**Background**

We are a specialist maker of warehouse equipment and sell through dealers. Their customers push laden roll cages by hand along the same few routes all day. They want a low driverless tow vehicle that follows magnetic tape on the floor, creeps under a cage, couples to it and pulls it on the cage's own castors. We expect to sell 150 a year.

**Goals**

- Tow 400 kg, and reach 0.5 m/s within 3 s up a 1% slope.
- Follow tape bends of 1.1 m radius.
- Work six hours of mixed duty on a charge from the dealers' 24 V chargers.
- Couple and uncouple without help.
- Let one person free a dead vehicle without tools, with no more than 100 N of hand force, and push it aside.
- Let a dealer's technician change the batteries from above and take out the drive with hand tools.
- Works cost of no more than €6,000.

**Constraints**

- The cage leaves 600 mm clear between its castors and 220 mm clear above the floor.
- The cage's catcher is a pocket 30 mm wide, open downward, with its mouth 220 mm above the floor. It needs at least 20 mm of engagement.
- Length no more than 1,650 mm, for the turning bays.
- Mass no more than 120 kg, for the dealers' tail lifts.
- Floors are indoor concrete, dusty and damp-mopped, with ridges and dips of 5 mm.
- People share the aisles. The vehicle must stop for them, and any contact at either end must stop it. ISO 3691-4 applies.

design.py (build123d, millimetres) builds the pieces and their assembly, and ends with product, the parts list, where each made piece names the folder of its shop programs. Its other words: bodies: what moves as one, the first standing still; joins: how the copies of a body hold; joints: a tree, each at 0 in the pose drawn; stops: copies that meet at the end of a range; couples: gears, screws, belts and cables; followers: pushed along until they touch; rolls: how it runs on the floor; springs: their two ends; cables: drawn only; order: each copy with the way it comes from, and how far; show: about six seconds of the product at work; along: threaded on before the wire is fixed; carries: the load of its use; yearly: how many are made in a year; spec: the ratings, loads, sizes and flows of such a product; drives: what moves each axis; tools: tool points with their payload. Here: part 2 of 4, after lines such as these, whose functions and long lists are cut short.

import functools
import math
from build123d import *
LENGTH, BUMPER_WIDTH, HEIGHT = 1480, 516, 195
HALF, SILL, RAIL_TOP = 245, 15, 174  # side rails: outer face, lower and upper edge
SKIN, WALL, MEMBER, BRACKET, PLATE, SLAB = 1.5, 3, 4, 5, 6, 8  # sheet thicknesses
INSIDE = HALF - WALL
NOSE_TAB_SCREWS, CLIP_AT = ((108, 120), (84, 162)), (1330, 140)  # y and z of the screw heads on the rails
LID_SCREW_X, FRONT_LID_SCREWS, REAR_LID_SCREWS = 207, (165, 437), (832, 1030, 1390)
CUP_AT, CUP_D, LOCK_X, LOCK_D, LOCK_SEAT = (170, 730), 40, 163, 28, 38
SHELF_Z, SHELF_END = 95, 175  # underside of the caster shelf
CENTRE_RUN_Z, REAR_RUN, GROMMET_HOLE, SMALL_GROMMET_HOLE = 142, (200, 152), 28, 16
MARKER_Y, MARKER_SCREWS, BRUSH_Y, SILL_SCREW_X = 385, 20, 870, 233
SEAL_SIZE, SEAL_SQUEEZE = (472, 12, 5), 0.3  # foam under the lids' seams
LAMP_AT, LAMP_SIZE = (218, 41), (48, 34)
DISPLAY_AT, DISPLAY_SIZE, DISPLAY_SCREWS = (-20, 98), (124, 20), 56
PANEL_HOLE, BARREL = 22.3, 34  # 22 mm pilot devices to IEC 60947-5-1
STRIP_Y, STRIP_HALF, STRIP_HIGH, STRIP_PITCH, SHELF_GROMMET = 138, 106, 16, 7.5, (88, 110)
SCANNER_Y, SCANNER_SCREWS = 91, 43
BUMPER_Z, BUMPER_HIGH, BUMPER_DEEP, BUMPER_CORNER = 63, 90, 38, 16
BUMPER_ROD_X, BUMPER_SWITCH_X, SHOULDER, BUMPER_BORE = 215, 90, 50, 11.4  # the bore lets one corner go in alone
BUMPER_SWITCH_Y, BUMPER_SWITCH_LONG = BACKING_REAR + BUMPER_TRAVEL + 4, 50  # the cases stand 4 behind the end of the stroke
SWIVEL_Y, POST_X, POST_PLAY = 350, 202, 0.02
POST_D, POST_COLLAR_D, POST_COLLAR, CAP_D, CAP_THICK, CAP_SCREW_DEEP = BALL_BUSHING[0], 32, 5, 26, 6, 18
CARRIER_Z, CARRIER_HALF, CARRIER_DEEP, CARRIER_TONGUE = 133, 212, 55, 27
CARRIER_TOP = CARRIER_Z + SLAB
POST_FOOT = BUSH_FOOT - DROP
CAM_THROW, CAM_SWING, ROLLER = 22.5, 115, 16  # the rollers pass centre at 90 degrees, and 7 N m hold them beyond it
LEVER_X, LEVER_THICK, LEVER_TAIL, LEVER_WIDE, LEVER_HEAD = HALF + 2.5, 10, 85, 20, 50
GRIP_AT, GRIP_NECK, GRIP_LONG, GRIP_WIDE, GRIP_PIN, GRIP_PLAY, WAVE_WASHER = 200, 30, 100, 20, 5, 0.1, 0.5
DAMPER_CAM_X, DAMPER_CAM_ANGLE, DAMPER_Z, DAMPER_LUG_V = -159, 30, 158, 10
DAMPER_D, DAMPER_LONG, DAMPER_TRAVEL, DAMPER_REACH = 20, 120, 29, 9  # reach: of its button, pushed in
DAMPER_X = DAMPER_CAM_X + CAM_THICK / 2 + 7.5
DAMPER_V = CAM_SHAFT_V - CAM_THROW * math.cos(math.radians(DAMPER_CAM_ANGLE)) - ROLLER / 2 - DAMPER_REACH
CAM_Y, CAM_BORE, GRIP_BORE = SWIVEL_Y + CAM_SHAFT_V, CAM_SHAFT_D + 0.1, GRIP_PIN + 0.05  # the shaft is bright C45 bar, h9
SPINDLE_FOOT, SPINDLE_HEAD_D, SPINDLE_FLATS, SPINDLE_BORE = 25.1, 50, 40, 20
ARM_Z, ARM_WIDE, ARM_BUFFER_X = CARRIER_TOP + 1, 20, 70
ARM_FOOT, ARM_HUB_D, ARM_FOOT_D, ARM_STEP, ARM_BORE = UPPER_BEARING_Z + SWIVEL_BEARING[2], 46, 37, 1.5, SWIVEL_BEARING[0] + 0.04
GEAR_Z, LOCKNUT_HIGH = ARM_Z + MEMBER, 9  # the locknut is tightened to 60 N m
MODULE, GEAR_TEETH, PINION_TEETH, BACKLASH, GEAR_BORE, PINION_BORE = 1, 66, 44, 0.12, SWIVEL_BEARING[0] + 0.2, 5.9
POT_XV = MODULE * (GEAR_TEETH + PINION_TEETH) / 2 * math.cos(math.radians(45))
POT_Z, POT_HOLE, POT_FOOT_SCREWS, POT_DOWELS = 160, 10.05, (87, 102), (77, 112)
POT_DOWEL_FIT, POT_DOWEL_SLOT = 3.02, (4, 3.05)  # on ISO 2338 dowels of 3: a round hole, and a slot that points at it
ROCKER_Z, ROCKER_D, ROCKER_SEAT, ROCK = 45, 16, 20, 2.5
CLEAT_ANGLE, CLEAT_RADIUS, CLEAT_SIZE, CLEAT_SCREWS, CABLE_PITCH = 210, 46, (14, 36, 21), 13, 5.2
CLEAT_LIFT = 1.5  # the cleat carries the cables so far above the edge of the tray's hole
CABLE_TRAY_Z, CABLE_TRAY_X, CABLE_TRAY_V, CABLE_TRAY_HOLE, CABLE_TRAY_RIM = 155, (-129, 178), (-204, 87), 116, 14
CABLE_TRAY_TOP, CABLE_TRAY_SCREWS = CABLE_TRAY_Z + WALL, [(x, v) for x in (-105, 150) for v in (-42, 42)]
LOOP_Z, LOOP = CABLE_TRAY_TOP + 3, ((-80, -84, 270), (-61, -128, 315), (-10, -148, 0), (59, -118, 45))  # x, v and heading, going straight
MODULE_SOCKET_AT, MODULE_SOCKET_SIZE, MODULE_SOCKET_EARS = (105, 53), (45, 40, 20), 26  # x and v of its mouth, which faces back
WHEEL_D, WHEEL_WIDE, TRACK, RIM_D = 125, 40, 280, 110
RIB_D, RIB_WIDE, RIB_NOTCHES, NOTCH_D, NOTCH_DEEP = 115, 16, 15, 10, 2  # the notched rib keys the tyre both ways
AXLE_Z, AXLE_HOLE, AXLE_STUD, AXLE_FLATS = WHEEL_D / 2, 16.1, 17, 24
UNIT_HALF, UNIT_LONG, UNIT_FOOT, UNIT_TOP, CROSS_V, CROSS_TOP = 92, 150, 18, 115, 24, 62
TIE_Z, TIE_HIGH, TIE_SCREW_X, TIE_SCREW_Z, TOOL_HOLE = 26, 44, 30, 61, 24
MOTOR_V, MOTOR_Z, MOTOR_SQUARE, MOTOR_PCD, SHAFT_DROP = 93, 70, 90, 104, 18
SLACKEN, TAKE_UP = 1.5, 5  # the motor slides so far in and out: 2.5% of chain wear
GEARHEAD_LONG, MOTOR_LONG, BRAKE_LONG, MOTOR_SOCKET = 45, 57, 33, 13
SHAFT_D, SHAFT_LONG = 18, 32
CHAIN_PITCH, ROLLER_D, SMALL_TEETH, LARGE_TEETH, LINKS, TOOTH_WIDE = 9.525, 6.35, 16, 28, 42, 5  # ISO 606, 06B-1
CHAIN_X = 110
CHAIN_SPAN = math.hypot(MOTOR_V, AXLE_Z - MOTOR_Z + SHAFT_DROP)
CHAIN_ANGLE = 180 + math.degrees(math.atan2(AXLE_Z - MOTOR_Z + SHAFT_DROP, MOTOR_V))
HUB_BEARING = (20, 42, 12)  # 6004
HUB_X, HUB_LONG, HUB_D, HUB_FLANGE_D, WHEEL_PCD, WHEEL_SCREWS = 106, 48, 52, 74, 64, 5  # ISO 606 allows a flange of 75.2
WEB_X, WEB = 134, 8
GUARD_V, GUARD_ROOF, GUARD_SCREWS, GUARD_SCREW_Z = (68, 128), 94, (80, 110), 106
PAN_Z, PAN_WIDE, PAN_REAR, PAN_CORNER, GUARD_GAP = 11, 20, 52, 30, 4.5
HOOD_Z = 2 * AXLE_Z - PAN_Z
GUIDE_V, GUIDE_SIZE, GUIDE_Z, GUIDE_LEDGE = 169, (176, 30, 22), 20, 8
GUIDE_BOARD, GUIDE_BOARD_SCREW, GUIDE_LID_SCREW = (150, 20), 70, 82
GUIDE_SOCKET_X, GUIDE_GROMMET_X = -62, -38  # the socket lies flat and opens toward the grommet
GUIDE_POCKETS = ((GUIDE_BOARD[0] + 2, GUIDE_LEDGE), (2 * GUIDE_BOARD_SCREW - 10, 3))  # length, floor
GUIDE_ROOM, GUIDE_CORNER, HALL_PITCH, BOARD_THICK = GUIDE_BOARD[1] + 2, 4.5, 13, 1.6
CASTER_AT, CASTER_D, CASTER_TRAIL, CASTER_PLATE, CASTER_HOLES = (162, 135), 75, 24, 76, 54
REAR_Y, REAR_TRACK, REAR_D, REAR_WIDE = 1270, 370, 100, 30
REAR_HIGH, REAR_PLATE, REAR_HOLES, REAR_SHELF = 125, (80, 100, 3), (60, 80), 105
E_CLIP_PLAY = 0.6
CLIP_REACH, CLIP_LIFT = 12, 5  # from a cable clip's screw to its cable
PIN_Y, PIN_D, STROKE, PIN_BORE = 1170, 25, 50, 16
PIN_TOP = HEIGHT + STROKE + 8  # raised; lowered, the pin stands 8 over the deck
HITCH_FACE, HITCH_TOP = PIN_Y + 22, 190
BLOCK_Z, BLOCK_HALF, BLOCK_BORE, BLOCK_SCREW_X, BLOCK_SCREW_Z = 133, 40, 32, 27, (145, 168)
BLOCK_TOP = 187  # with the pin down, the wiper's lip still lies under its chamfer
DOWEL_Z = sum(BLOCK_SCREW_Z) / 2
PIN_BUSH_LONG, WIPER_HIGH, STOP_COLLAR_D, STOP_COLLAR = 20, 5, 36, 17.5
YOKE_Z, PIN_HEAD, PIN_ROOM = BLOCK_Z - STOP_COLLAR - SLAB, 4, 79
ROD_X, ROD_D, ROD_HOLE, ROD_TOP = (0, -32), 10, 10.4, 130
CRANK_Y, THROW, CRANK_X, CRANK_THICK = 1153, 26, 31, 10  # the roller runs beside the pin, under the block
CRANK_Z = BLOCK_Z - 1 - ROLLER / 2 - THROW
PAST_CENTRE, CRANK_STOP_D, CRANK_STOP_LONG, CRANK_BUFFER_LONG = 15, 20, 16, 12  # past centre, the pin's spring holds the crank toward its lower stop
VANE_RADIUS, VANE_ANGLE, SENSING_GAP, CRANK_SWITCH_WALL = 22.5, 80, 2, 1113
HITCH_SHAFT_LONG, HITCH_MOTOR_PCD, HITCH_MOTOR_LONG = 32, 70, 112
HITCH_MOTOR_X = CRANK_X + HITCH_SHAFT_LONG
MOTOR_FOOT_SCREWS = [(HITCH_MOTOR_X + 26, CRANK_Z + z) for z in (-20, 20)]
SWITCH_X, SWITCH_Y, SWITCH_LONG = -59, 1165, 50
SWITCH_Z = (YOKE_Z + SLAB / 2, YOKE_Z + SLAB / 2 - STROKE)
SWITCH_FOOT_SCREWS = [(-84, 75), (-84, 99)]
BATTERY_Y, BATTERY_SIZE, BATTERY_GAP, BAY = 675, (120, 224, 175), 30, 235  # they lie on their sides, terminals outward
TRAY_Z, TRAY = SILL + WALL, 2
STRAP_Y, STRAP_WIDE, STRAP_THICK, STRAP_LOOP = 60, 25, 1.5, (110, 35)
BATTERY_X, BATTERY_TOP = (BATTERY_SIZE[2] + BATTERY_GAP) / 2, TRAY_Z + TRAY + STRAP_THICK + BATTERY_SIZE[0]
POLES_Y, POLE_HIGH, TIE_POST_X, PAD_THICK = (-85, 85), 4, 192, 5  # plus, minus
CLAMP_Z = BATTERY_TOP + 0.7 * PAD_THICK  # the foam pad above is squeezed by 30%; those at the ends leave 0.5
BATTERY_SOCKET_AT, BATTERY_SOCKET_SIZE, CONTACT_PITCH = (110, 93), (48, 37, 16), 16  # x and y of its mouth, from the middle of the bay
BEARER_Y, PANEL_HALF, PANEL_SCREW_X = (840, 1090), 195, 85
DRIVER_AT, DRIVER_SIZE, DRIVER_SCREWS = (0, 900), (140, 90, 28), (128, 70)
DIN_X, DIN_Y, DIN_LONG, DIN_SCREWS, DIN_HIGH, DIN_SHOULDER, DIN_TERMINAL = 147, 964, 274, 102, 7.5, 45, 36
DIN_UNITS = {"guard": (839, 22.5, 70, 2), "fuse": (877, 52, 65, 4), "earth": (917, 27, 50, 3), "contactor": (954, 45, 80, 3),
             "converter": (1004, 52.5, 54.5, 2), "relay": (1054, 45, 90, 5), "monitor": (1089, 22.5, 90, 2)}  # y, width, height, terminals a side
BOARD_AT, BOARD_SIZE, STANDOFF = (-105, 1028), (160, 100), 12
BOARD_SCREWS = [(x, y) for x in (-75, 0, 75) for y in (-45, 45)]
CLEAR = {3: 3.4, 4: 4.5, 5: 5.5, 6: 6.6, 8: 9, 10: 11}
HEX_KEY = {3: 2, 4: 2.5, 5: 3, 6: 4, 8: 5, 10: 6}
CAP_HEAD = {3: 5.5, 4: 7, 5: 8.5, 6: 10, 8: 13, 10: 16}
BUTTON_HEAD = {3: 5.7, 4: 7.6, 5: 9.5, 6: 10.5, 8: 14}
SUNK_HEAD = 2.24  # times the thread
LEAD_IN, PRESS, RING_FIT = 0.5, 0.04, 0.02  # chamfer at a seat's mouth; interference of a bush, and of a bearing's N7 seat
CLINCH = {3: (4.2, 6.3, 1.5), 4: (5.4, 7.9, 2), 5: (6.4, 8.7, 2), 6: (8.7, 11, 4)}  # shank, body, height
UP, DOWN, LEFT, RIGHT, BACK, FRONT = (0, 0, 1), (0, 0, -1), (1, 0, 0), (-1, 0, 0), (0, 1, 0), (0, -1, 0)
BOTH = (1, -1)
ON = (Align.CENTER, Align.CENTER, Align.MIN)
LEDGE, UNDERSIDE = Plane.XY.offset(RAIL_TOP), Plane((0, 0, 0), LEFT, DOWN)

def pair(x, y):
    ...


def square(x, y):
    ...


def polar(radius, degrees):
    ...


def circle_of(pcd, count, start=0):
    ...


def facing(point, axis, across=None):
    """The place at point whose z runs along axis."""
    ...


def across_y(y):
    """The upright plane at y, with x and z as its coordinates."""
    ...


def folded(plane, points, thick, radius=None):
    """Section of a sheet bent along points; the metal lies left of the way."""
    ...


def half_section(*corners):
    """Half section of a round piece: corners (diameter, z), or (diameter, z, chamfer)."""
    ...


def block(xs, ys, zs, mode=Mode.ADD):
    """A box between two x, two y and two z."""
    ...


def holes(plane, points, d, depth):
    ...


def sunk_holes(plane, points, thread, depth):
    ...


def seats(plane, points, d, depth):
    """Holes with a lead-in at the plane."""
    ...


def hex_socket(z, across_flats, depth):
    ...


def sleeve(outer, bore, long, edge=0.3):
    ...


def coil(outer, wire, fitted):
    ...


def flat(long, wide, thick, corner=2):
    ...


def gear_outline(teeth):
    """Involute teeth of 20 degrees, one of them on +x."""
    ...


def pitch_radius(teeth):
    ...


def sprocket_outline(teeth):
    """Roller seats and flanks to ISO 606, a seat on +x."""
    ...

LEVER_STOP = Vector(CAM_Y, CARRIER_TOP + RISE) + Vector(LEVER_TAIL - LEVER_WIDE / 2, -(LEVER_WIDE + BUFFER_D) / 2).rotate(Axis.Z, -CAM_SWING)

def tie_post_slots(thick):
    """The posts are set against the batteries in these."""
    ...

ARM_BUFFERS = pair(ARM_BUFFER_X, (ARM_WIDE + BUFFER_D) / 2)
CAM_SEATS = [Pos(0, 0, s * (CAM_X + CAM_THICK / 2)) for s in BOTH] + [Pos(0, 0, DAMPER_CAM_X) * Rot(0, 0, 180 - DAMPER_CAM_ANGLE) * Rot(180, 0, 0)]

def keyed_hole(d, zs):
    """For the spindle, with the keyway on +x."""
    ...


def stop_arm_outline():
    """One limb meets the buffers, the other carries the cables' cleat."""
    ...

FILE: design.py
def make_stop_arm():
    """Its hub holds the key, and stands on the upper bearing's inner ring."""
    foot = ARM_FOOT - ARM_Z
    with BuildPart() as arm:
        extrude(stop_arm_outline(), amount=MEMBER)
        revolve(half_section((0, foot), (ARM_FOOT_D, foot), (ARM_FOOT_D, foot + ARM_STEP), (ARM_HUB_D, foot + ARM_STEP), (ARM_HUB_D, 0), (0, 0)))
        holes(Plane.XY.rotated((0, 0, CLEAT_ANGLE)), [(CLEAT_RADIUS, s * CLEAT_SCREWS) for s in BOTH], 4, MEMBER)
        keyed_hole(ARM_BORE, (foot, MEMBER))
        seats(UNDERSIDE.offset(-foot), [(0, 0)], ARM_BORE, 1)
    return arm.part


MODULE_SOCKET_SCREWS = [(MODULE_SOCKET_AT[0] + s * MODULE_SOCKET_EARS, MODULE_SOCKET_AT[1] - MODULE_SOCKET_SIZE[0] / 2) for s in BOTH]


def make_cable_tray():
    """Keeps the cables' loop off the drive unit, holds it in by four rims and carries its socket; it is open round the gears."""
    (right, left), (front, rear), rim, radius = CABLE_TRAY_X, CABLE_TRAY_V, CABLE_TRAY_RIM, 4
    bend, open_x, ear = radius + WALL, (-10, MODULE_SOCKET_SCREWS[1][0] - 7), MODULE_SOCKET_AT[1] + 5
    xs, vs = (right + bend + 1, left - bend - 1), (front + bend + 1, rear - bend - 1)
    with BuildPart() as tray:
        with BuildSketch() as floor:
            Polygon((right + bend, front + bend), (left - bend, front + bend), (left - bend, ear), (open_x[1], ear), (open_x[1], 0), (open_x[0], 0), (open_x[0], rear - bend), (right + bend, rear - bend), align=None)
            Circle(CABLE_TRAY_HOLE / 2, mode=Mode.SUBTRACT)
            fillet([v for v in floor.vertices() if abs(v.Y - ear) < 0.01 or abs(v.Y) < 0.01], 5)
        extrude(amount=WALL)
        extrude(folded(across_y(vs[0]), [(right, rim), (right, 0), (right + 2 * bend, 0)], WALL, radius), amount=vs[1] - vs[0], dir=BACK)
        extrude(folded(across_y(vs[0]), [(left - 2 * bend, 0), (left, 0), (left, rim)], WALL, radius), amount=-CARRIER_TONGUE - vs[0], dir=BACK)
        extrude(folded(Plane.YZ.offset(xs[0]), [(front, rim), (front, 0), (front + 2 * bend, 0)], WALL, radius), amount=xs[1] - xs[0], dir=LEFT)
        extrude(folded(Plane.YZ.offset(xs[0]), [(rear - 2 * bend, 0), (rear, 0), (rear, rim)], WALL, radius), amount=open_x[0] - xs[0], dir=LEFT)
        sunk_holes(Plane.XY.offset(WALL), CABLE_TRAY_SCREWS, 3, WALL)
        holes(Plane.XY, MODULE_SOCKET_SCREWS, CLINCH[4][0], WALL)
    return tray.part


def make_swivel_gear():
    with BuildPart() as gear:
        extrude(gear_outline(GEAR_TEETH), amount=MEMBER, dir=UP)
        keyed_hole(GEAR_BORE, (0, MEMBER))
    return gear.part


def make_pot_pinion():
    with BuildPart() as pinion:
        extrude(gear_outline(PINION_TEETH), amount=BRACKET, dir=UP)
        seats(Plane.XY.offset(BRACKET), [(0, 0)], PINION_BORE, BRACKET)  # pressed on the knurled 6 mm shaft
    return pinion.part


def pot_dowel_slot():
    with BuildSketch() as slot:
        with Locations((POT_DOWELS[1] - POT_XV, 0)):
            SlotOverall(*POT_DOWEL_SLOT)
    return slot.sketch


def make_pot_bracket():
    """x from the potentiometer, z from the carrier. Two dowels set the gears' centre distance: one places the bracket, the other, in a slot, aims it."""
    high, step = POT_Z - CARRIER_TOP, 29
    with BuildPart() as bracket:
        extrude(folded(Plane.XZ, [(-13, high - TRAY), (step, high - TRAY), (step, 0), (POT_DOWELS[1] + 6 - POT_XV, 0)], TRAY), amount=12, both=True)
        holes(Plane.XY.offset(high), [(0, 0)], POT_HOLE, TRAY)
        holes(Plane.XY, [(x - POT_XV, 0) for x in POT_FOOT_SCREWS], CLEAR[4], TRAY)
        holes(Plane.XY, [(POT_DOWELS[0] - POT_XV, 0)], POT_DOWEL_FIT, TRAY)
        extrude(pot_dowel_slot(), amount=TRAY, mode=Mode.SUBTRACT)
    return bracket.part


def make_rocker_bush():
    flange = CROSS_V - SPINDLE_FLATS / 2 - 0.3
    with BuildPart() as bush:
        revolve(half_section((ROCKER_D, -14, 0.3), (ROCKER_SEAT + PRESS, -14, 0.5), (ROCKER_SEAT + PRESS, 0), (26, 0, 0.3), (26, flange, 0.3), (ROCKER_D, flange, 0.5)))
    return bush.part


def headed_pin(d, grip):
    """A pin with its head under z = 0, and a groove for a DIN 6799 clip of size 12 beyond grip."""
    groove = grip + E_CLIP_PLAY
    with BuildPart() as pin:
        revolve(half_section((0, -3), (d + 6, -3, 0.5), (d + 6, 0), (d, 0), (d, groove), (12, groove), (12, groove + 1.35), (d, groove + 1.35), (d, groove + 4.3, 0.8), (0, groove + 4.3)))
    return pin.part


def make_rocker_pin():
    return headed_pin(ROCKER_D - 0.08, 2 * (CROSS_V + PLATE))


# ---- Drive unit
MOTOR_SCREWS = circle_of(MOTOR_PCD, 4, 45)


def make_unit_side():
    """x along the vehicle, y up from the floor. The motor slides in its slots to tension the chain."""
    with BuildPart() as side:
        with BuildSketch() as outline:
            Polygon((-UNIT_LONG, PAN_Z), (PAN_REAR, PAN_Z), (UNIT_LONG, TIE_Z - 6), (UNIT_LONG, TIE_Z + TIE_HIGH + 6), (PAN_REAR + 11, TIE_Z + TIE_HIGH + 6), (PAN_REAR - PAN_CORNER + 2, UNIT_TOP + 2),
                    (5 - UNIT_LONG, UNIT_TOP + 2), (-UNIT_LONG, UNIT_TOP - 8), align=None)
            fillet(outline.vertices(), 4)
            with Locations((-MOTOR_V - (TAKE_UP - SLACKEN) / 2, MOTOR_Z)):
                with Locations((0, -SHAFT_DROP)):
                    SlotCenterToCenter(SLACKEN + TAKE_UP, 34.4, mode=Mode.SUBTRACT)
                with Locations(*MOTOR_SCREWS):
                    SlotCenterToCenter(SLACKEN + TAKE_UP, CLEAR[6], mode=Mode.SUBTRACT)
        extrude(amount=PLATE)
        seats(Plane.XY.offset(PLATE), [(0, AXLE_Z)], AXLE_HOLE, PLATE)
        holes(Plane.XY, [(-v, GUARD_SCREW_Z) for v in GUARD_SCREWS], 4, PLATE)
    return side.part


def make_unit_cross_plate():
    with BuildPart() as plate:
        block((-UNIT_HALF, UNIT_HALF), (UNIT_FOOT, CROSS_TOP), (0, PLATE))
        seats(Plane.XY.offset(PLATE), [(0, ROCKER_Z)], ROCKER_D, PLATE)
    return plate.part


def make_unit_floor():
    """Ties the cross plates; the spindle's foot meets it at the ends of the rock."""
    with BuildPart() as floor:
        Box(90, 2 * CROSS_V, PLATE, align=ON)
    return floor.part


def make_unit_tie():
    """The rocker bore's reamer and pin go through its large hole."""
    with BuildPart() as tie:
        block((-UNIT_HALF, UNIT_HALF), (TIE_Z, TIE_Z + TIE_HIGH), (0, PLATE))
        holes(Plane.XY, pair(TIE_SCREW_X, TIE_SCREW_Z), 5, PLATE)
        holes(Plane.XY, [(0, ROCKER_Z)], TOOL_HOLE, PLATE)
    return tie.part


def make_drive_axle():
    """z from the middle of the unit, like the hub; M16 x 1.5 at its root."""
    root, seat, end = UNIT_HALF + PLATE, HUB_BEARING[0] - 0.01, HUB_X + HUB_LONG - 0.5
    with BuildPart() as axle:
        revolve(half_section((0, UNIT_HALF - AXLE_STUD), (16, UNIT_HALF - AXLE_STUD, 1), (16, root), (26.5, root, 0.3), (26.5, HUB_X, 0.3), (seat, HUB_X), (seat, end, 0.8),
                             (8, end), (8, end - CAP_SCREW_DEEP), (0, end - CAP_SCREW_DEEP)))
        for s in BOTH:  # a spanner holds it here while its nut is tightened
            block((-15, 15), (s * AXLE_FLATS / 2, s * 15), (root, HUB_X), Mode.SUBTRACT)
    return axle.part


def make_hub():
    seat, wide = HUB_BEARING[1] - RING_FIT, HUB_BEARING[2]
    end, flange = HUB_X + HUB_LONG, CHAIN_X + TOOTH_WIDE / 2
    with BuildPart() as hub:
        revolve(half_section((seat, HUB_X, 0.5), (HUB_D - 0.05, HUB_X, 0.5), (HUB_D - 0.05, flange), (HUB_FLANGE_D, flange, 0.5), (HUB_FLANGE_D, WEB_X, 0.5), (HUB_D - 0.05, WEB_X), (HUB_D - 0.05, end, 1),
                             (seat, end, 0.5), (seat, end - wide), (37, end - wide), (37, HUB_X + wide), (seat, HUB_X + wide)))
        holes(Plane.XY.offset(WEB_X), circle_of(WHEEL_PCD, WHEEL_SCREWS), 6, WEB_X - flange)
    return hub.part


def make_hub_spacer():
    return sleeve(26, HUB_BEARING[0] + 0.2, HUB_LONG - 2 * HUB_BEARING[2])


def make_end_cap():
    """Clamps a hub's bearings on their axle; under a guide post it is the carrier's lower stop."""
    with BuildPart() as cap:
        revolve(half_section((CLEAR[8], 0), (CAP_D, 0, 0.3), (CAP_D, CAP_THICK, 0.5), (SUNK_HEAD * 8, CAP_THICK), (CLEAR[8], CAP_THICK - (SUNK_HEAD * 8 - CLEAR[8]) / 2)))
    return cap.part


def make_plate_wheel():
    with BuildPart() as wheel:
        extrude(sprocket_outline(LARGE_TEETH), amount=TOOTH_WIDE, dir=UP)
        holes(Plane.XY, [(0, 0)], HUB_D + 0.2, TOOTH_WIDE)
        holes(Plane.XY, circle_of(WHEEL_PCD, WHEEL_SCREWS), CLEAR[6], TOOTH_WIDE)
    return wheel.part


NOTCHES = circle_of(RIB_D + NOTCH_D - 2 * NOTCH_DEEP, RIB_NOTCHES)


def rim_rib():
    with BuildPart() as rib:
        Cylinder(RIB_D / 2, RIB_WIDE)
        Cylinder(RIM_D / 2 - 1, RIB_WIDE, mode=Mode.SUBTRACT)
        holes(Plane.XY, NOTCHES, NOTCH_D, RIB_WIDE)
    return rib.part


def make_drive_rim():
    """z from the middle of the tread."""
    edge, web, inner = WHEEL_WIDE / 2, WEB_X - TRACK / 2, RIM_D - 12
    with BuildPart() as rim:
        revolve(half_section((HUB_D, web, 0.5), (inner, web), (inner, -edge, 1), (RIM_D, -edge), (RIM_D, edge), (inner, edge, 1), (inner, web + WEB), (HUB_D, web + WEB, 0.5)))
        add(rim_rib())
        holes(Plane.XY.offset(web), circle_of(WHEEL_PCD, WHEEL_SCREWS), CLEAR[6], WEB)
    return rim.part


def make_drive_tyre():
    with BuildPart() as tread:
        Cylinder(WHEEL_D / 2, WHEEL_WIDE)
        fillet(tread.edges().filter_by(GeomType.CIRCLE), 2.5)
        Cylinder(RIM_D / 2, WHEEL_WIDE, mode=Mode.SUBTRACT)
        add(rim_rib(), mode=Mode.SUBTRACT)
    return tread.part


def make_chain_pan():
    """Closes the chain's room below and behind. x from the unit's side plate, y along the vehicle from the axle, z from the floor."""
    with BuildPart() as pan:
        way = [(2 - GUARD_V[1], PAN_Z), (PAN_REAR - PAN_CORNER, PAN_Z), (PAN_REAR, PAN_Z + PAN_CORNER), (PAN_REAR, HOOD_Z - PAN_CORNER - 2)]
        extrude(folded(Plane.YZ, way, TRAY), amount=PAN_WIDE, dir=LEFT)
    return pan.part


def make_chain_hood():
    """Closes the chain's room above, from the pan to the guard."""
    with BuildPart() as hood:
        way = [(PAN_REAR, HOOD_Z - PAN_CORNER), (PAN_REAR - PAN_CORNER, HOOD_Z), (-12, HOOD_Z), (2 - GUARD_V[0], GUARD_ROOF + SKIN)]
        extrude(folded(Plane.YZ, way, TRAY), amount=PAN_WIDE, dir=LEFT)
    return hood.part


def make_chain_guard():
    """Covers the sprocket up to the tyre; drawn like the pan."""
    reach, (rear, front) = SHAFT_LONG + 2 - PLATE, GUARD_V
    with BuildPart() as guard:
        extrude(folded(across_y(-rear), [(0, UNIT_TOP - 2), (0, GUARD_ROOF), (reach, GUARD_ROOF), (reach, PAN_Z)], SKIN), amount=front - rear - 2.5, dir=FRONT)
        extrude(folded(Plane.XY.offset(PAN_Z), [(reach, -rear), (reach, -front), (5, -front)], SKIN), amount=GUARD_ROOF - PAN_Z - 4, dir=UP)
        with BuildSketch(Plane.YZ.offset(reach)):
            Polygon((-rear, PAN_Z), (20 - rear, PAN_Z), (20 - rear, AXLE_Z - 15), (-rear, AXLE_Z - 15), align=None)
            with Locations((0, AXLE_Z)):
                Circle(WHEEL_D / 2 + GUARD_GAP, mode=Mode.SUBTRACT)
        extrude(amount=SKIN)
        block((0, 2 * SKIN + 1), (-front, -GUARD_SCREWS[1] - 10), (GUARD_ROOF, UNIT_TOP), Mode.SUBTRACT)  # clears a motor screw
        holes(Plane.YZ, [(-v, GUARD_SCREW_Z) for v in GUARD_SCREWS], CLEAR[4], SKIN)
    return guard.part


def make_guide_housing():
    """A trough for the guide board; acetal leaves the tape's field undisturbed."""
    top = Plane.XY.offset(GUIDE_SIZE[2])
    with BuildPart() as housing:
        flat(*GUIDE_SIZE, 6)
        for long, floor in GUIDE_POCKETS:
            with BuildSketch(top):
                RectangleRounded(long, GUIDE_ROOM, GUIDE_CORNER)
            extrude(amount=floor - GUIDE_SIZE[2], mode=Mode.SUBTRACT)
        holes(Plane.XY, pair(GUIDE_BOARD_SCREW, 0), 3, GUIDE_LEDGE)
        holes(top, pair(GUIDE_LID_SCREW, 0), 4, 12)
    return housing.part


def make_guide_bracket():
    """The lid of the trough; y from the tie bar's face, z from the floor."""
    lid_z, middle = GUIDE_Z + GUIDE_SIZE[2], UNIT_LONG - GUIDE_V
    with BuildPart() as bracket:
        extrude(folded(Plane.YZ, [(middle - GUIDE_SIZE[1] / 2, lid_z), (0, lid_z), (0, TIE_Z + TIE_HIGH)], WALL), amount=GUIDE_SIZE[0] / 2, both=True)
        holes(Plane.XY.offset(lid_z), pair(GUIDE_LID_SCREW, middle), CLEAR[4], WALL)
        holes(Plane.XY.offset(lid_z), [(GUIDE_GROMMET_X, middle)], SMALL_GROMMET_HOLE, WALL)  # the lead's plug passes it
        holes(across_y(0), pair(TIE_SCREW_X, TIE_SCREW_Z), CLEAR[5], WALL)
    return bracket.part


def make_guide_board():
    with BuildPart() as board:
        flat(*GUIDE_BOARD, BOARD_THICK, 4)
        holes(Plane.XY, pair(GUIDE_BOARD_SCREW, 0), 3.2, BOARD_THICK)
    return board.part


# ---- Hitch: x and y from the pin, z from the floor
PIN_SHANK, PIN_SEAT, PIN_STEP_Z = PIN_D - 0.05, PIN_D + PRESS, YOKE_Z + SLAB - 0.5


def make_hitch_pin():
    """25 f7 over its chrome, with a press seat for the yoke above its head and the spring's room inside."""
    foot = YOKE_Z - PIN_HEAD
    with BuildPart() as pin:
        revolve(half_section((PIN_BORE, foot, 0.5), (31, foot, 0.5), (31, YOKE_Z), (PIN_SEAT, YOKE_Z), (PIN_SEAT, PIN_STEP_Z), (PIN_SHANK, PIN_STEP_Z), (PIN_SHANK, PIN_TOP, 2.5),
                             (0, PIN_TOP), (0, foot + PIN_ROOM), (PIN_BORE, foot + PIN_ROOM)))
    return pin.part


def make_yoke():
    front, reach = CRANK_Y - ROLLER - PIN_Y, CRANK_X - 1
    with BuildPart() as yoke:
        with BuildSketch() as outline:
            Polygon((-46, 20), (-46, -20), (0, -20), (14, front), (reach, front), (reach, 20), align=None)
            fillet(outline.vertices(), 4)
        extrude(amount=SLAB)
        seats(UNDERSIDE, [(ROD_X[0], 0)], PIN_D, SLAB)
        seats(UNDERSIDE, [(ROD_X[1], 0)], ROD_HOLE, SLAB)
    return yoke.part


def make_guide_block():
    deep = HITCH_FACE - PIN_Y
    with BuildPart() as guide:
        block((-BLOCK_HALF, BLOCK_HALF), (-deep, deep), (BLOCK_Z, BLOCK_TOP))
        chamfer(guide.edges().filter_by(Axis.Z).group_by(Axis.Y)[0], 8)
        for face in (Plane.XY.offset(BLOCK_TOP), UNDERSIDE.offset(-BLOCK_Z)):
            seats(face, [(0, 0)], BLOCK_BORE, BLOCK_TOP - BLOCK_Z)
        holes(across_y(deep), [p for z in BLOCK_SCREW_Z for p in pair(BLOCK_SCREW_X, z)], 10, 22)
        seats(Plane((0, deep, DOWEL_Z), LEFT, BACK), pair(BLOCK_SCREW_X, 0), 6, 14)
    return guide.part


def make_pin_bush():
    """Its bore closes to 25 H8 as it is pressed in."""
    return sleeve(BLOCK_BORE + PRESS, PIN_D + PRESS, PIN_BUSH_LONG, 0.5)


def make_pin_stop_bush():
    """The lower bush; z from the block's underside. Its collar lengthens the guide and stops the yoke."""
    bore, seat = PIN_D + PRESS, BLOCK_BORE + PRESS
    with BuildPart() as bush:
        revolve(half_section((bore, -STOP_COLLAR, 0.5), (STOP_COLLAR_D, -STOP_COLLAR, 0.5), (STOP_COLLAR_D, 0, 0.3), (seat, 0), (seat, PIN_BUSH_LONG, 0.5), (bore, PIN_BUSH_LONG, 0.5)))
    return bush.part


def make_hitch_rod():
    """Stands on the member's flange at z = 0: one guides the spring, one keeps the yoke from turning."""
    top = ROD_TOP - SILL - MEMBER
    with BuildPart() as rod:
        revolve(half_section((0, 16), (5, 16), (5, 0), (ROD_D, 0, 0.3), (ROD_D, top, 1), (0, top)))
    return rod.part


PIN_LOWEST = ROD_TOP - (YOKE_Z - PIN_HEAD + PIN_ROOM)  # 1 under the crank's stroke
PIN_SPRING = dict(outer=14.5, wire=1.6, fitted=YOKE_Z - PIN_HEAD + PIN_ROOM - SILL - MEMBER)


def make_pin_spring():
    return coil(**PIN_SPRING)


CRANK_HUB, CRANK_KEYWAY = 13, 6.4


def make_crank():
    """The roller and the vane for the crank switch stand on +x, the keyway and its set screw on -x."""
    with BuildPart() as crank:
        with BuildSketch() as side:
            with BuildLine():
                slope = math.degrees(math.acos((CRANK_HUB - 8) / THROW))
                hub, tip = Vector(*polar(CRANK_HUB, slope)), Vector(THROW, 0) + Vector(*polar(8, slope))
                ThreePointArc(hub, (-CRANK_HUB, 0), (hub.X, -hub.Y))
                Line((hub.X, -hub.Y), (tip.X, -tip.Y))
                ThreePointArc((tip.X, -tip.Y), (THROW + 8, 0), tip)
                Line(tip, hub)
            make_face()
            with BuildLine():
                ends = [polar(VANE_RADIUS, s * VANE_ANGLE) for s in BOTH]
                ThreePointArc(ends[1], (VANE_RADIUS, 0), ends[0])
                Polyline(ends[0], (0, 0), ends[1])
            make_face()
        extrude(amount=CRANK_THICK)
        seats(UNDERSIDE, [(0, 0)], 10, CRANK_THICK)
        block((-CRANK_KEYWAY, 0), (-1.5, 1.5), (0, CRANK_THICK), Mode.SUBTRACT)  # DIN 6885, 3 wide
        holes(Plane.XY, [(THROW, 0)], 6, CRANK_THICK)
        holes(Plane.YZ.offset(-CRANK_HUB), [(0, CRANK_THICK / 2)], 4, CRANK_HUB - 4)
    return crank.part


def make_crank_stop():
    """Carries a buffer under each of the motor's two front screws."""
    return sleeve(CRANK_STOP_D, CLEAR[4], CRANK_STOP_LONG)


HITCH_MOTOR_SCREWS = circle_of(HITCH_MOTOR_PCD, 4, 45)  # the first two are at the front


def make_hitch_motor_bracket():
    """y from the member's face, z from the crank's axis. Its front flange holds the crank switch."""
    face, axis, web, wall = Plane.YZ.offset(HITCH_MOTOR_X), CRANK_Y - HITCH_FACE, HITCH_MOTOR_X - MEMBER, CRANK_SWITCH_WALL - HITCH_FACE
    with BuildPart() as bracket:
        extrude(folded(Plane.XY, [(HITCH_MOTOR_X + 40, 0), (web, 0), (web, wall), (CRANK_X - 9, wall)], MEMBER), amount=34, both=True)
        holes(across_y(wall), [(CRANK_X + CRANK_THICK / 2, 0)], 12.4, MEMBER)
        holes(face, [(axis, 0)], 24.3, MEMBER)
        holes(face, [(axis + a, b) for a, b in HITCH_MOTOR_SCREWS], CLEAR[4], MEMBER)
        holes(across_y(0), [(x, z - CRANK_Z) for x, z in MOTOR_FOOT_SCREWS], CLINCH[6][0], MEMBER)
    return bracket.part


def make_switch_bracket():
    """y from the member's face."""
    with BuildPart() as bracket:
        extrude(folded(Plane.XY.offset(SWITCH_Z[1] - 14), [(SWITCH_X, SWITCH_Y - HITCH_FACE - 14), (SWITCH_X, 0), (-98, 0)], WALL), amount=STROKE + 28, dir=UP)
        holes(Plane.YZ.offset(SWITCH_X), [(SWITCH_Y - HITCH_FACE, z) for z in SWITCH_Z], 12.4, WALL)
        holes(across_y(0), SWITCH_FOOT_SCREWS, CLINCH[6][0], WALL)
    return bracket.part


# ---- Batteries and electrics
def make_tie_post():
    long = CLAMP_Z - TRAY_Z - TRAY
    with BuildPart() as post:
        revolve(half_section((0, 16), (6, 16), (6, 0), (12, 0, 0.5), (12, long, 0.5), (6, long), (6, long - 16), (0, long - 16)))
    return post.part


def make_clamp_bar():
    with BuildPart() as bar:
        flat(2 * (TIE_POST_X + 11), 30, PLATE, 4)
        tie_post_slots(PLATE)
        holes(Plane.XY, pair(LOCK_X, 0), 6, PLATE)
    return bar.part


def make_battery_pad():
    """One on each bulkhead and one under the clamp bar, where its holes clear the deck locks' screws."""
    with BuildPart() as pad:
        flat(2 * (TIE_POST_X - 11), 28, PAD_THICK)
        holes(Plane.XY, pair(LOCK_X, 0), 10, PAD_THICK)
    return pad.part


DRIVER_HOLES = [(DRIVER_AT[0] + x, DRIVER_AT[1] + y) for x, y in square(*DRIVER_SCREWS)]
DIN_HOLES = [(DIN_X, DIN_Y + s * DIN_SCREWS) for s in BOTH]
BOARD_HOLES = [(BOARD_AT[0] + x, BOARD_AT[1] + y) for x, y in BOARD_SCREWS]
PANEL_HOLES = [p for y in BEARER_Y for p in pair(PANEL_SCREW_X, y)]


def make_electrics_plate():
    with BuildPart() as plate:
        with BuildSketch():
            with Locations((0, sum(BEARER_Y) / 2)):
                RectangleRounded(2 * PANEL_HALF, BEARER_Y[1] - BEARER_Y[0] + 24, 6)
        extrude(amount=WALL)
        holes(Plane.XY, PANEL_HOLES, CLEAR[5], WALL)
        holes(Plane.XY, DRIVER_HOLES + DIN_HOLES, CLINCH[4][0], WALL)
        holes(Plane.XY, BOARD_HOLES, CLINCH[3][0], WALL)
    return plate.part


def make_control_board():
    with BuildPart() as board:
        flat(*BOARD_SIZE, BOARD_THICK)
        holes(Plane.XY, BOARD_SCREWS, 3.2, BOARD_THICK)
    return board.part


# ---- Bought: fasteners and bearings
def shank(d, long):
    return (0, -long), (d, -long, 0.1 * d), (d, 0)


@functools.cache
def cap_screw(d, long):
    with BuildPart() as screw:
        revolve(half_section(*shank(d, long), (CAP_HEAD[d], 0), (CAP_HEAD[d], d, 0.1 * d), (0, d)))
        hex_socket(d, HEX_KEY[d] * 1.25, 0.55 * d)
    return screw.part


@functools.cache
def button_screw(d, long):
    head, high = BUTTON_HEAD[d], 0.55 * d
    with BuildPart() as screw:
        revolve(half_section(*shank(d, long), (head, 0), (head, 0.15 * high), (0.85 * head, 0.55 * high), (0.48 * head, high), (0, high)))
        hex_socket(high, HEX_KEY[d], 0.6 * high)
    return screw.part


@functools.cache
def sunk_screw(d, long):
    with BuildPart() as screw:
        revolve(half_section(*shank(d, long)[:2], (d, -(SUNK_HEAD - 1) * d / 2), (SUNK_HEAD * d, 0), (0, 0)))
        hex_socket(0, HEX_KEY[d], 0.44 * d)
    return screw.part


def set_screw(d, long):
    with BuildPart() as screw:
        revolve(half_section(*shank(d, long), (0, 0)))
        hex_socket(0, d / 2, long / 2)
    return screw.part


def hex_bolt(d, long, across_flats, high):
    with BuildPart() as bolt:
        revolve(half_section(*shank(d, long), (0, 0)))
        with BuildSketch():
            RegularPolygon(across_flats / 2, 6, major_radius=False)
        extrude(amount=high)
    return bolt.part

def shoulder_screw():
    with BuildPart() as screw:
        revolve(half_section(*shank(8, 13), (10, 0), (10, SHOULDER), (16, SHOULDER), (16, SHOULDER + 7, 0.8), (0, SHOULDER + 7)))
        hex_socket(SHOULDER + 7, 5, 4)
    return screw.part


@functools.cache
def nut(d, across_flats, high):
    with BuildPart() as part:
        with BuildSketch():
            RegularPolygon(across_flats / 2, 6, major_radius=False)
            Circle(d / 2, mode=Mode.SUBTRACT)
        extrude(amount=high)
    return part.part


def nylon_nut(d, across_flats, hexagon, high):
    with BuildPart() as part:
        add(nut(d, across_flats, hexagon))
        revolve(half_section((d, hexagon), (across_flats - 1, hexagon), (across_flats - 1, high, 0.8), (d, high)))
    return part.part


def slotted_nut(d, outer, high):
    with BuildPart() as part:
        revolve(half_section((d, 0), (outer, 0, 0.5), (outer, high, 1), (d, high)))
        with PolarLocations(outer / 2, 4):
            Box(3, 4, 2 * high, mode=Mode.SUBTRACT)
    return part.part


def clinch_nut(d):
    neck, body, high = CLINCH[d]
    with BuildPart() as part:
        revolve(half_section((d, -0.9), (neck, -0.9), (neck, 0), (body, 0), (body, high), (d, high)))
    return part.part


@functools.cache
def ring(outer, bore, high):
    with BuildPart() as part:
        revolve(half_section((bore, 0), (outer, 0), (outer, high), (bore, high)))
    return part.part


def e_clip():
    with BuildPart() as clip:
        add(ring(23, 12, 1.3))
        block((0, 12), (-5.1, 5.1), (0, 1.3), Mode.SUBTRACT)
    return clip.part


def dowel(d, long):
    return turned((0, 0), (d, 0, 0.1 * d), (d, long, 0.1 * d), (0, long))


def parallel_key(wide, long, high=None):
    """Lies along z from 0, x is its height."""
    with BuildPart() as key:
        block((0, high or wide), (-wide / 2, wide / 2), (0, long))
    return key.part


def inner_ring(bore, outer, wide):
    return sleeve(bore + 0.32 * (outer - bore), bore, wide)


def outer_ring(bore, outer, wide):
    return sleeve(outer, bore + 0.32 * (outer - bore) + 0.6, wide)


def turned(*corners):
    with BuildPart() as part:
        revolve(half_section(*corners))
    return part.part


def cam_follower():
    """KR16: its stud is 16 long, the last 8 threaded."""
    return turned(*shank(6, 16), (12.5, 0), (12.5, 0.6), (ROLLER, 0.6, 0.3), (ROLLER, 11.6, 0.3), (12.5, 11.6), (12.5, 12.2), (0, 12.2))


def grommet(hole=GROMMET_HOLE, groove=MEMBER, bore=GROMMET_HOLE - 6):
    """About the middle of its groove."""
    lip, edge, end = hole + 3, groove / 2, groove / 2 + 2.5
    return turned((bore, -end, 1), (lip, -end, 1.5), (lip, -edge), (hole, -edge), (hole, edge), (lip, edge), (lip, end, 1.5), (bore, end, 1))


def lever_grip():
    """Stretched over the grip bar, in its coordinates."""
    tight = 0.3
    with BuildPart() as grip:
        with BuildSketch(Plane.YZ.offset(GRIP_NECK)):
            RectangleRounded(PLATE + 4, GRIP_WIDE + 8, 4)
        extrude(amount=GRIP_LONG + 3)
        block((0, GRIP_NECK + GRIP_LONG), (tight - PLATE / 2, PLATE / 2 - tight), (tight - GRIP_WIDE / 2, GRIP_WIDE / 2 - tight), Mode.SUBTRACT)
    return grip.part


def damper():
    """Its face lies on z = 0, and its rod comes out toward +z."""
    return turned((0, -DAMPER_LONG), (DAMPER_D, -DAMPER_LONG, 1), (DAMPER_D, 0, 1), (6.1, 0), (6.1, -50), (0, -50))


def damper_rod():
    return turned((0, -45), (6, -45), (6, 1), (14, 1), (14, DAMPER_REACH, 0.5), (0, DAMPER_REACH))


def seam_seal():
    with BuildPart() as seal:
        Box(*SEAL_SIZE, align=ON)
    return seal.part


def cable_cleat():
    """Its foot lies on z = 0, and the cables run along x."""
    with BuildPart() as cleat:
        flat(*CLEAT_SIZE)
        flat(CLEAT_SIZE[0], 2 * CABLE_PITCH + 6, CLEAT_SIZE[2] + CLEAT_LIFT)
        with BuildSketch(Plane.YZ):
            with Locations((0, LOOP_Z + CLEAT_LIFT - GEAR_Z)):
                SlotCenterToCenter(2 * CABLE_PITCH, 6)
        extrude(amount=CLEAT_SIZE[0], both=True, mode=Mode.SUBTRACT)
        sunk_holes(Plane.XY.offset(CLEAT_SIZE[2]), [(0, s * CLEAT_SCREWS) for s in BOTH], 4, CLEAT_SIZE[2])
    return cleat.part


TONGUE_LONG = 15


def tongue(wide, high, mode):
    """What a plug puts into its socket; one corner is cut off as the key."""
    with BuildSketch(Plane.YZ) as section:
        Polygon((2 - wide / 2, 2), (wide / 2 - 2, 2), (wide / 2 - 2, high - 6), (wide / 2 - 6, high - 2), (2 - wide / 2, high - 2), align=None)
    extrude(section.sketch, amount=-TONGUE_LONG, mode=mode)


def keyed_socket(long, wide, high, ears=0):
    """Lies on z = 0 and opens toward +x at x = 0."""
    with BuildPart() as case:
        block((-long, 0), (-wide / 2, wide / 2), (0, high))
        if ears:
            block((-long / 2 - 6, 6 - long / 2), (-ears - 6, ears + 6), (0, 2))
            holes(Plane.XY, [(-long / 2, s * ears) for s in BOTH], CLEAR[4], 2)
        tongue(wide, high, Mode.SUBTRACT)
    return case.part


def keyed_plug(long, wide, high):
    with BuildPart() as case:
        block((0, long - TONGUE_LONG), (-wide / 2, wide / 2), (0.5, high))
        tongue(wide + PRESS, high, Mode.ADD)
    return case.part


def cable_clip():
    """Its foot lies on z = 0, and the cable runs along x."""
    with BuildPart() as clip:
        block((-5, 5), (-6, 12), (0, 2))
        block((-5, 5), (7, 17), (0, 10))
        fillet(clip.edges().filter_by(Axis.X).group_by(Axis.Z)[-1], 4)
        holes(Plane.XY, [(0, 0)], 5.3, 2)
        holes(Plane.YZ, [(CLIP_REACH, CLIP_LIFT)], 6, 5)
    return clip.part


def cable_saddle():
    """Sticks to the wall at x = 0; the cables run along y."""
    with BuildPart() as saddle:
        block((-2, 0), (-13, 13), (-15, 15))
        with BuildSketch(Plane.XZ):
            with Locations((-18, 0)):
                RectangleRounded(34, 26, 5)
                RectangleRounded(30, 22, 3, mode=Mode.SUBTRACT)
        extrude(amount=4, both=True)
    return saddle.part


# ---- Bought: drives. Their faces lie on z = 0 and their shafts point to +z.
def gearhead():
    with BuildPart() as case:
        with BuildSketch():
            RectangleRounded(MOTOR_SQUARE, MOTOR_SQUARE, 6)
        extrude(amount=-GEARHEAD_LONG)
        with Locations((0, -SHAFT_DROP)):
            Cylinder(17, 4, align=ON)  # bearing boss with the lip seal
        holes(Plane.XY, [(0, -SHAFT_DROP)], SHAFT_D + 0.1, 30)
        holes(Plane.XY, MOTOR_SCREWS, 6, 16)
    return case.part


def drive_motor():
    with BuildPart() as case:
        with BuildSketch(Plane.XY.offset(-GEARHEAD_LONG)):
            RectangleRounded(MOTOR_SQUARE, MOTOR_SQUARE, 6)
        extrude(amount=-10)
        with BuildSketch(Plane.XY.offset(-GEARHEAD_LONG - 10)):
            Circle(MOTOR_SQUARE / 2 - 1)
            with PolarLocations(MOTOR_SQUARE / 2 - 1, 20):  # cooling ribs
                Rectangle(8, 6, mode=Mode.SUBTRACT)
        extrude(amount=10 - MOTOR_LONG)
    return case.part


def drive_brake():
    """Covers the brake and the Hall sensors, and ends in the motor's socket."""
    start = -GEARHEAD_LONG - MOTOR_LONG
    with BuildPart() as case:
        revolve(half_section((0, start - BRAKE_LONG), (76, start - BRAKE_LONG, 2), (76, start), (0, start)))
        block((-14, 20), (-7, 15), (start - BRAKE_LONG - MOTOR_SOCKET, start - BRAKE_LONG))
    return case.part


def keyed_shaft(d, inside, long, key_from, key_wide, key_deep):
    with BuildPart() as shaft:
        revolve(half_section((0, -inside), (d, -inside), (d, long, 0.5), (0, long)))
        block((d / 2 - key_deep, d), (-key_wide / 2, key_wide / 2), (key_from, long), Mode.SUBTRACT)
    return shaft.part


SPROCKET_X = CHAIN_X - TOOTH_WIDE / 2
SPROCKET_LONG = UNIT_HALF + SHAFT_LONG - SPROCKET_X
SET_SCREW_Z = SPROCKET_LONG - 4.2


def drive_sprocket():
    with BuildPart() as sprocket:
        extrude(sprocket_outline(SMALL_TEETH), amount=TOOTH_WIDE, dir=UP)
        Cylinder(16, SPROCKET_LONG, align=ON)
        holes(Plane.XY, [(0, 0)], SHAFT_D, SPROCKET_LONG)
        block((0, SHAFT_D / 2 + 2.8), (-3, 3), (0, SPROCKET_LONG), Mode.SUBTRACT)
        holes(Plane.YZ.offset(16), [(0, SET_SCREW_Z)], 5, 8)
    return sprocket.part


def drive_chain():
    """Round the plate wheel at the origin and the sprocket on +x."""
    large, small = pitch_radius(LARGE_TEETH), pitch_radius(SMALL_TEETH)
    leave = math.degrees(math.acos((large - small) / CHAIN_SPAN))
    shift = Vector(CHAIN_SPAN, 0)
    a, b = Vector(*polar(large, leave)), shift + Vector(*polar(small, leave))
    with BuildLine() as way:
        ThreePointArc((-large, 0), polar(large, 135), a)
        Line(a, b)
        ThreePointArc(b, shift + Vector(*polar(small, leave / 2)), shift + Vector(small, 0))
    upper = [way.wire().position_at(2 * k / LINKS) for k in range(LINKS // 2 + 1)]
    pins = upper + [Vector(p.X, -p.Y) for p in upper[-2:0:-1]]
    links = list(zip(pins, pins[1:] + pins))
    with BuildPart() as chain:
        with Locations(*pins):
            Cylinder(ROLLER_D / 2 - 0.1, 12)
        for first, offset in ((0, 2.9), (1, 4.3)):  # inner and outer plates
            with BuildSketch(Plane.XY.offset(offset), Plane.XY.offset(-offset - 1.2)):
                for p, q in links[first::2]:
                    SlotCenterPoint((p + q) / 2, q, 8.2)
            extrude(amount=1.2)
    return chain.part


def hitch_motor():
    with BuildPart() as case:
        with BuildSketch():
            RectangleRounded(60, 60, 4)
        extrude(amount=-42)
        revolve(half_section((0, -HITCH_MOTOR_LONG), (54, -HITCH_MOTOR_LONG, 3), (54, -42), (24, -42), (24, 3), (0, 3)))
        holes(Plane.XY, [(0, 0)], 10.1, 25)
        holes(Plane.XY, HITCH_MOTOR_SCREWS, 4, 12)
    return case.part


def potentiometer():
    return turned((6.1, -8), (10, -8), (10, 0), (22, 0), (22, 13, 1), (0, 13), (0, 8), (6.1, 8))


def caster_plate():
    """Under z = 0."""
    with BuildPart() as plate:
        flat(CASTER_PLATE, CASTER_PLATE, -4, 8)
        revolve(half_section((0, -10), (48, -10, 1), (48, -4), (0, -4)))
        holes(Plane.XY, square(CASTER_HOLES, CASTER_HOLES), CLEAR[8], 4)
        revolve(half_section((0, -10), (16.2, -10), (16.2, -5), (24, -5), (24, 0), (0, 0)), mode=Mode.SUBTRACT)
    return plate.part


def caster_fork():
    axle = CASTER_D / 2 - SHELF_Z
    with BuildPart() as fork:
        revolve(half_section((0, -16), (46, -16, 1), (46, -10.1), (16, -10.1), (16, -4.9), (23, -4.9), (23, -1), (0, -1)))
        with BuildSketch(Plane.YZ.offset(13), Plane.YZ.offset(-16)) as legs:
            Polygon((-15, -15), (CASTER_TRAIL - 10, axle - 9), (CASTER_TRAIL + 12, axle - 9), (15, -15), align=None)
            fillet(legs.vertices().group_by(Axis.Y)[0], 6)
        extrude(amount=3)
        with Locations((0, CASTER_TRAIL, axle)):
            Cylinder(4, 36, rotation=(0, 90, 0))
    return fork.part


def caster_wheel():
    return turned((8.1, -12.8), (20, -12.8), (24, -8), (56, -8), (58, -12), (CASTER_D, -12, 3), (CASTER_D, 12, 3), (58, 12), (56, 8), (24, 8), (20, 12.8), (8.1, 12.8))


def rear_fork():
    """Under z = 0."""
    axle, inside = REAR_D / 2 - REAR_HIGH, REAR_WIDE / 2 + 2.5
    with BuildPart() as fork:
        flat(*REAR_PLATE[:2], -REAR_PLATE[2], 8)
        with BuildSketch(Plane.YZ.offset(inside), Plane.YZ.offset(-inside - 3)) as legs:
            Polygon((-34, -1), (-12, axle - 14), (12, axle - 14), (34, -1), align=None)
            fillet(legs.vertices().group_by(Axis.Y)[0], 10)
        extrude(amount=3)
        with Locations((0, 0, axle)):
            Cylinder(6, 2 * inside + 10, rotation=(0, 90, 0))
        holes(Plane.XY, square(*REAR_HOLES), CLEAR[8], REAR_PLATE[2])
    return fork.part


def rear_wheel():
    edge = REAR_WIDE / 2
    half = [(12.1, edge + 2.3), (32, edge + 2.3), (38, 6), (76, 6), (80, edge), (REAR_D, edge, 3)]
    return turned(*half, *[(d, -z, *rest) for d, z, *rest in half[::-1]])


# ---- Bought: electrics. Panel devices have the panel's face on z = 0.
def panel_device(*face, d=22, long=BARREL):
    return turned((0, -long), (d, -long, 0.8), (d, 0), *face)


def lamp_base():
    with BuildPart() as base:
        flat(*LAMP_SIZE, 7, 4)
        add(panel_device((0, 0)))
    return base.part


def lamp_lens():
    with BuildPart() as lens:
        flat(LAMP_SIZE[0] - 7, LAMP_SIZE[1] - 6, 5, 4)
        fillet(lens.edges().group_by(Axis.Z)[-1], 2.5)
    return lens.part


def rotary_switch(bezel, grip_long, grip_high):
    with BuildPart() as switch:
        add(panel_device((bezel, 0), (bezel, 4, 1), (0, 4)))
        with BuildSketch(Plane.XY.offset(4)):
            SlotOverall(grip_long, 4, rotation=90)
        extrude(amount=grip_high)
    return switch.part


def stop_button():
    with BuildPart() as button:
        add(panel_device((29, 0), (29, 6, 1), (20, 6), (20, 13), (40, 13, 1), (40, 24), (0, 24)))
        fillet(button.edges().group_by(Axis.Z)[-1], 7)
    return button.part


def display():
    with BuildPart() as unit:
        flat(*DISPLAY_SIZE, 2, 3)
        block((-49, 49), (-7, 7), (-16, 0))
        block((-44, -6), (-6, 6), (1.2, 2), Mode.SUBTRACT)
        with Locations(*[(x, 0, 2) for x in (4, 16, 28, 40)]):
            Cylinder(4, 1, align=ON)
        holes(Plane.XY, pair(DISPLAY_SCREWS, 0), CLEAR[3], 2)
    return unit.part


def obstacle_sensor():
    with BuildPart() as sensor:
        block((-35, 35), (-27, 25), (0, 50))
        fillet(sensor.edges().filter_by(Axis.Z).group_by(Axis.Y)[0], 10)
        flat(2 * SCANNER_SCREWS + 12, 30, 3)
        holes(Plane.XY, pair(SCANNER_SCREWS, 0), CLEAR[4], 3)
    return sensor.part


STRIP_WAYS = [STRIP_PITCH * k for k in range(-12, 13)]


def terminal_strip():
    with BuildPart() as strip:
        block((-STRIP_HALF, STRIP_HALF), (-9, 9), (0, 3))
        block((12 - STRIP_HALF, STRIP_HALF - 12), (-9, 9), (0, STRIP_HIGH))
        holes(Plane.XY, pair(STRIP_HALF - 6, 0), CLEAR[4], 3)
        with Locations(*[(x + STRIP_PITCH / 2, 0, STRIP_HIGH) for x in STRIP_WAYS[:-1]]):
            Box(1.5, 18, 6, mode=Mode.SUBTRACT)
    return strip.part


def marker_sensor():
    """Under z = 0."""
    with BuildPart() as sensor:
        with BuildSketch():
            with Locations((-3, 0)):
                RectangleRounded(20, 62, 6)
        extrude(amount=-9)
        sunk_holes(Plane(origin=(0, 0, -9), x_dir=LEFT, z_dir=DOWN), [(0, s * MARKER_SCREWS) for s in BOTH], 4, 9)
    return sensor.part


def static_brush():
    return turned(*shank(4, 6), (10, 0), (10, 5, 1), (6, 5), (8, SILL - 0.5), (0, SILL - 0.5))


def battery():
    wide, long, high = BATTERY_SIZE
    with BuildPart() as cell:
        flat(wide, long, high - POLE_HIGH, 5)
        with Locations(*[(0, y, high - POLE_HIGH) for y in POLES_Y]):
            Cylinder(8, POLE_HIGH, align=ON)
        holes(Plane.XY.offset(high), [(0, y) for y in POLES_Y], 6, 12)
    return cell.part


def battery_strap():
    """Drawn tight round a battery, with a loop for the hand; x from the middle of the bay, z from the floor."""
    long, high, (span, rise) = BATTERY_SIZE[2] - POLE_HIGH, BATTERY_SIZE[0], STRAP_LOOP
    middle = (BATTERY_GAP + long) / 2
    with BuildPart() as strap:
        with BuildSketch(Plane.XZ):
            with Locations((middle, BATTERY_TOP)):
                Ellipse(span / 2, rise)
                Ellipse(span / 2 - STRAP_THICK, rise - STRAP_THICK, mode=Mode.SUBTRACT)
            with Locations((middle, BATTERY_TOP - high / 2)):
                RectangleRounded(long + 2 * STRAP_THICK, high + 2 * STRAP_THICK, STRAP_THICK)
                Rectangle(long, high, mode=Mode.SUBTRACT)
        extrude(amount=STRAP_WIDE / 2, both=True)
    return strap.part


LUG_LONG = 22


def cable_lug():
    with BuildPart() as lug:
        with BuildSketch():
            SlotCenterPoint((3, 0), (6, 0), 12)
            Circle(3.2, mode=Mode.SUBTRACT)
        extrude(amount=1.5)
        with Locations((10, 0, 3.5)):
            Cylinder(3.5, LUG_LONG - 10, rotation=(0, 90, 0), align=ON)
    return lug.part


def terminal_boot():
    """Grips the bolt's head and covers the pole; the lug leaves along +x."""
    with BuildPart() as boot:
        revolve(half_section((18, -POLE_HIGH), (22, -POLE_HIGH), (22, 9, 1.5), (0, 9), (0, 1.6), (18, 1.6)))
        hex_socket(5.5, 10, 4)
        block((6.5, 12), (-6.1, 6.1), (-POLE_HIGH, 7.1), Mode.SUBTRACT)
    return boot.part


def din_rail():
    """TS 35 x 7.5 to IEC 60715."""
    with BuildPart() as rail:
        extrude(folded(Plane.XZ, [(-17.5, DIN_HIGH - 1), (-13.5, DIN_HIGH - 1), (-13.5, 0), (13.5, 0), (13.5, DIN_HIGH - 1), (17.5, DIN_HIGH - 1)], 1, 0.8), amount=DIN_LONG / 2, both=True)
        holes(Plane.XY, [(0, y - DIN_Y) for _, y in DIN_HOLES], CLEAR[4], 1)
    return rail.part


def din_ways(name):
    """The terminals' places along the rail, from the unit's middle."""
    _, wide, _, ways = DIN_UNITS[name]
    return [wide * ((k + 0.5) / ways - 0.5) for k in range(ways)]


def din_unit(name):
    """Stands on the rail's lips at z = 0 and clips under them; terminals on both shoulders."""
    _, wide, high, _ = DIN_UNITS[name]
    with BuildPart() as unit:
        with BuildSketch(Plane.XZ):
            half = [(17.6, 0), (17.6, -1), (16.9, -1), (17.9, -4), (19, -4), (19, 0), (45, 0), (45, DIN_SHOULDER), (25, DIN_SHOULDER), (23, high)]
            Polygon(*half, *[(-x, z) for x, z in half[::-1]], align=None)
        extrude(amount=wide / 2, both=True)
        holes(Plane.XY.offset(DIN_SHOULDER), [p for y in din_ways(name) for p in pair(DIN_TERMINAL, y)], 7, 1)
    return unit.part


DRIVER_TERMINALS = {"plus": (48, -22), "minus": (34, -22), "left": (-10, -22), "right": (10, -22), "signal": (-40, 22), "speed": (0, 22), "stop": (40, 22)}


def motor_driver():
    wide, long, high = DRIVER_SIZE
    with BuildPart() as driver:
        flat(wide, long, 3, 4)
        flat(wide - 24, long - 4, high - 6, 4)
        with Locations(*[(x, y, high - 6) for x, y in DRIVER_TERMINALS.values()]):
            Box(12, 14, 6, align=ON)
        holes(Plane.XY, square(*DRIVER_SCREWS), CLEAR[4], 3)
    return driver.part


# ---- Places
SAME, TURNED, FLIP = Location(), Rot(0, 0, 180), Rot(180, 0, 0)
ENDS = [SAME, Pos(0, LENGTH) * TURNED]  # front, rear
UNIT = Pos(0, SWIVEL_Y)
SIDES = [UNIT, UNIT * TURNED]  # left, right
AXLES = [side * facing((0, 0, AXLE_Z), LEFT, BACK) * Rot(0, 0, CHAIN_ANGLE) for side in SIDES]  # z outward, x toward the motor
SHAFTS = [axle * Pos(CHAIN_SPAN, 0) for axle in AXLES]
MOTORS = [side * facing((UNIT_HALF, -MOTOR_V, MOTOR_Z), LEFT, BACK) for side in SIDES]
CAM_AXIS = facing((0, CAM_Y, CARRIER_TOP), LEFT, BACK)
CAMS = [CAM_AXIS * seat for seat in CAM_SEATS]
CAM_ROLLERS = [cam * Pos(CAM_THROW, 0) * turn for cam, turn in zip(CAMS, (SAME, FLIP, FLIP))]  # z toward the roller
LEVER = CAM_AXIS * Pos(0, 0, LEVER_X)
GRIP_PIVOT = LEVER * Pos(-GRIP_AT, 0, LEVER_THICK / 2) * Rot(90, 0, 0)  # z down its pin
GRIP = GRIP_PIVOT * Pos(0, 0, WAVE_WASHER / 2)
DAMPER, DAMPER_LUG = (UNIT * facing((DAMPER_X, v, DAMPER_Z), BACK, RIGHT) for v in (DAMPER_V, DAMPER_LUG_V))
POSTS = [side * Pos(POST_X, 0) for side in SIDES]
POT = UNIT * Pos(POT_XV, POT_XV)
CLEAT = UNIT * Rot(0, 0, CLEAT_ANGLE)  # x the way that the cables leave
MODULE_SOCKET = UNIT * Pos(*MODULE_SOCKET_AT, CABLE_TRAY_TOP) * Rot(0, 0, 90)
GUIDE = UNIT * Pos(0, -GUIDE_V, GUIDE_Z)
CASTERS = [Pos(x, y, SHELF_Z) for x, y in pair(*CASTER_AT)]
FORKS = [Pos(x, y, REAR_HIGH) for x, y in pair(REAR_TRACK / 2, REAR_Y)]
REAR_AXLES = [fork * facing((0, 0, REAR_D / 2 - REAR_HIGH), LEFT) for fork in FORKS]
CLIPS = [facing((s * INSIDE, *CLIP_AT), (-s, 0, 0), (0, -s, 0)) for s in BOTH]
PIN = Pos(0, PIN_Y)
CRANK = facing((HITCH_MOTOR_X, CRANK_Y, CRANK_Z), RIGHT, DOWN)  # z along the motor's shaft, x away from the roller
BAYS = [Pos(0, BATTERY_Y) * turn for turn in (SAME, TURNED)]  # left, right
BULKHEADS = [bay * Pos(0, -BAY / 2) for bay in BAYS]
BATTERIES = [bay * facing((BATTERY_GAP / 2, 0, BATTERY_TOP - BATTERY_SIZE[0] / 2), LEFT, DOWN) for bay in BAYS]
BATTERY_SOCKETS = [bay * Pos(*BATTERY_SOCKET_AT, BATTERY_TOP) * TURNED for bay in BAYS]
POLES = [cell * Pos(0, y, BATTERY_SIZE[2]) for cell in BATTERIES for y in POLES_Y]  # left plus and minus, right plus and minus
LUGS = [pole * Rot(0, 0, turn) for pole, turn in zip(POLES, (90, 180) * 2)]  # plus leaves along the battery, minus upward
BUFFERS = [UNIT * Pos(x, v, CARRIER_TOP) for x, v in ARM_BUFFERS] + [facing((HALF, LEVER_STOP.X, LEVER_STOP.Y), LEFT)]
END_CAPS = [axle * Pos(0, 0, HUB_X + HUB_LONG) for axle in AXLES] + [post * facing((0, 0, POST_FOOT), DOWN) for post in POSTS]
LID_SCREWS = [p for y in FRONT_LID_SCREWS + REAR_LID_SCREWS for p in pair(LID_SCREW_X, y)]
BUMPER_SWITCHES = [end * facing((x, BUMPER_SWITCH_Y, z), BACK) for end in ENDS for x, z in pair(BUMPER_SWITCH_X, BUMPER_Z)]
PIN_SWITCHES = [facing((-48, SWITCH_Y, z), RIGHT) for z in SWITCH_Z]
CRANK_SWITCH, CRANK_SWITCH_SEAT = (facing((CRANK_X + CRANK_THICK / 2, y, CRANK_Z), FRONT) for y in (CRANK_Y - VANE_RADIUS - SENSING_GAP, CRANK_SWITCH_WALL))
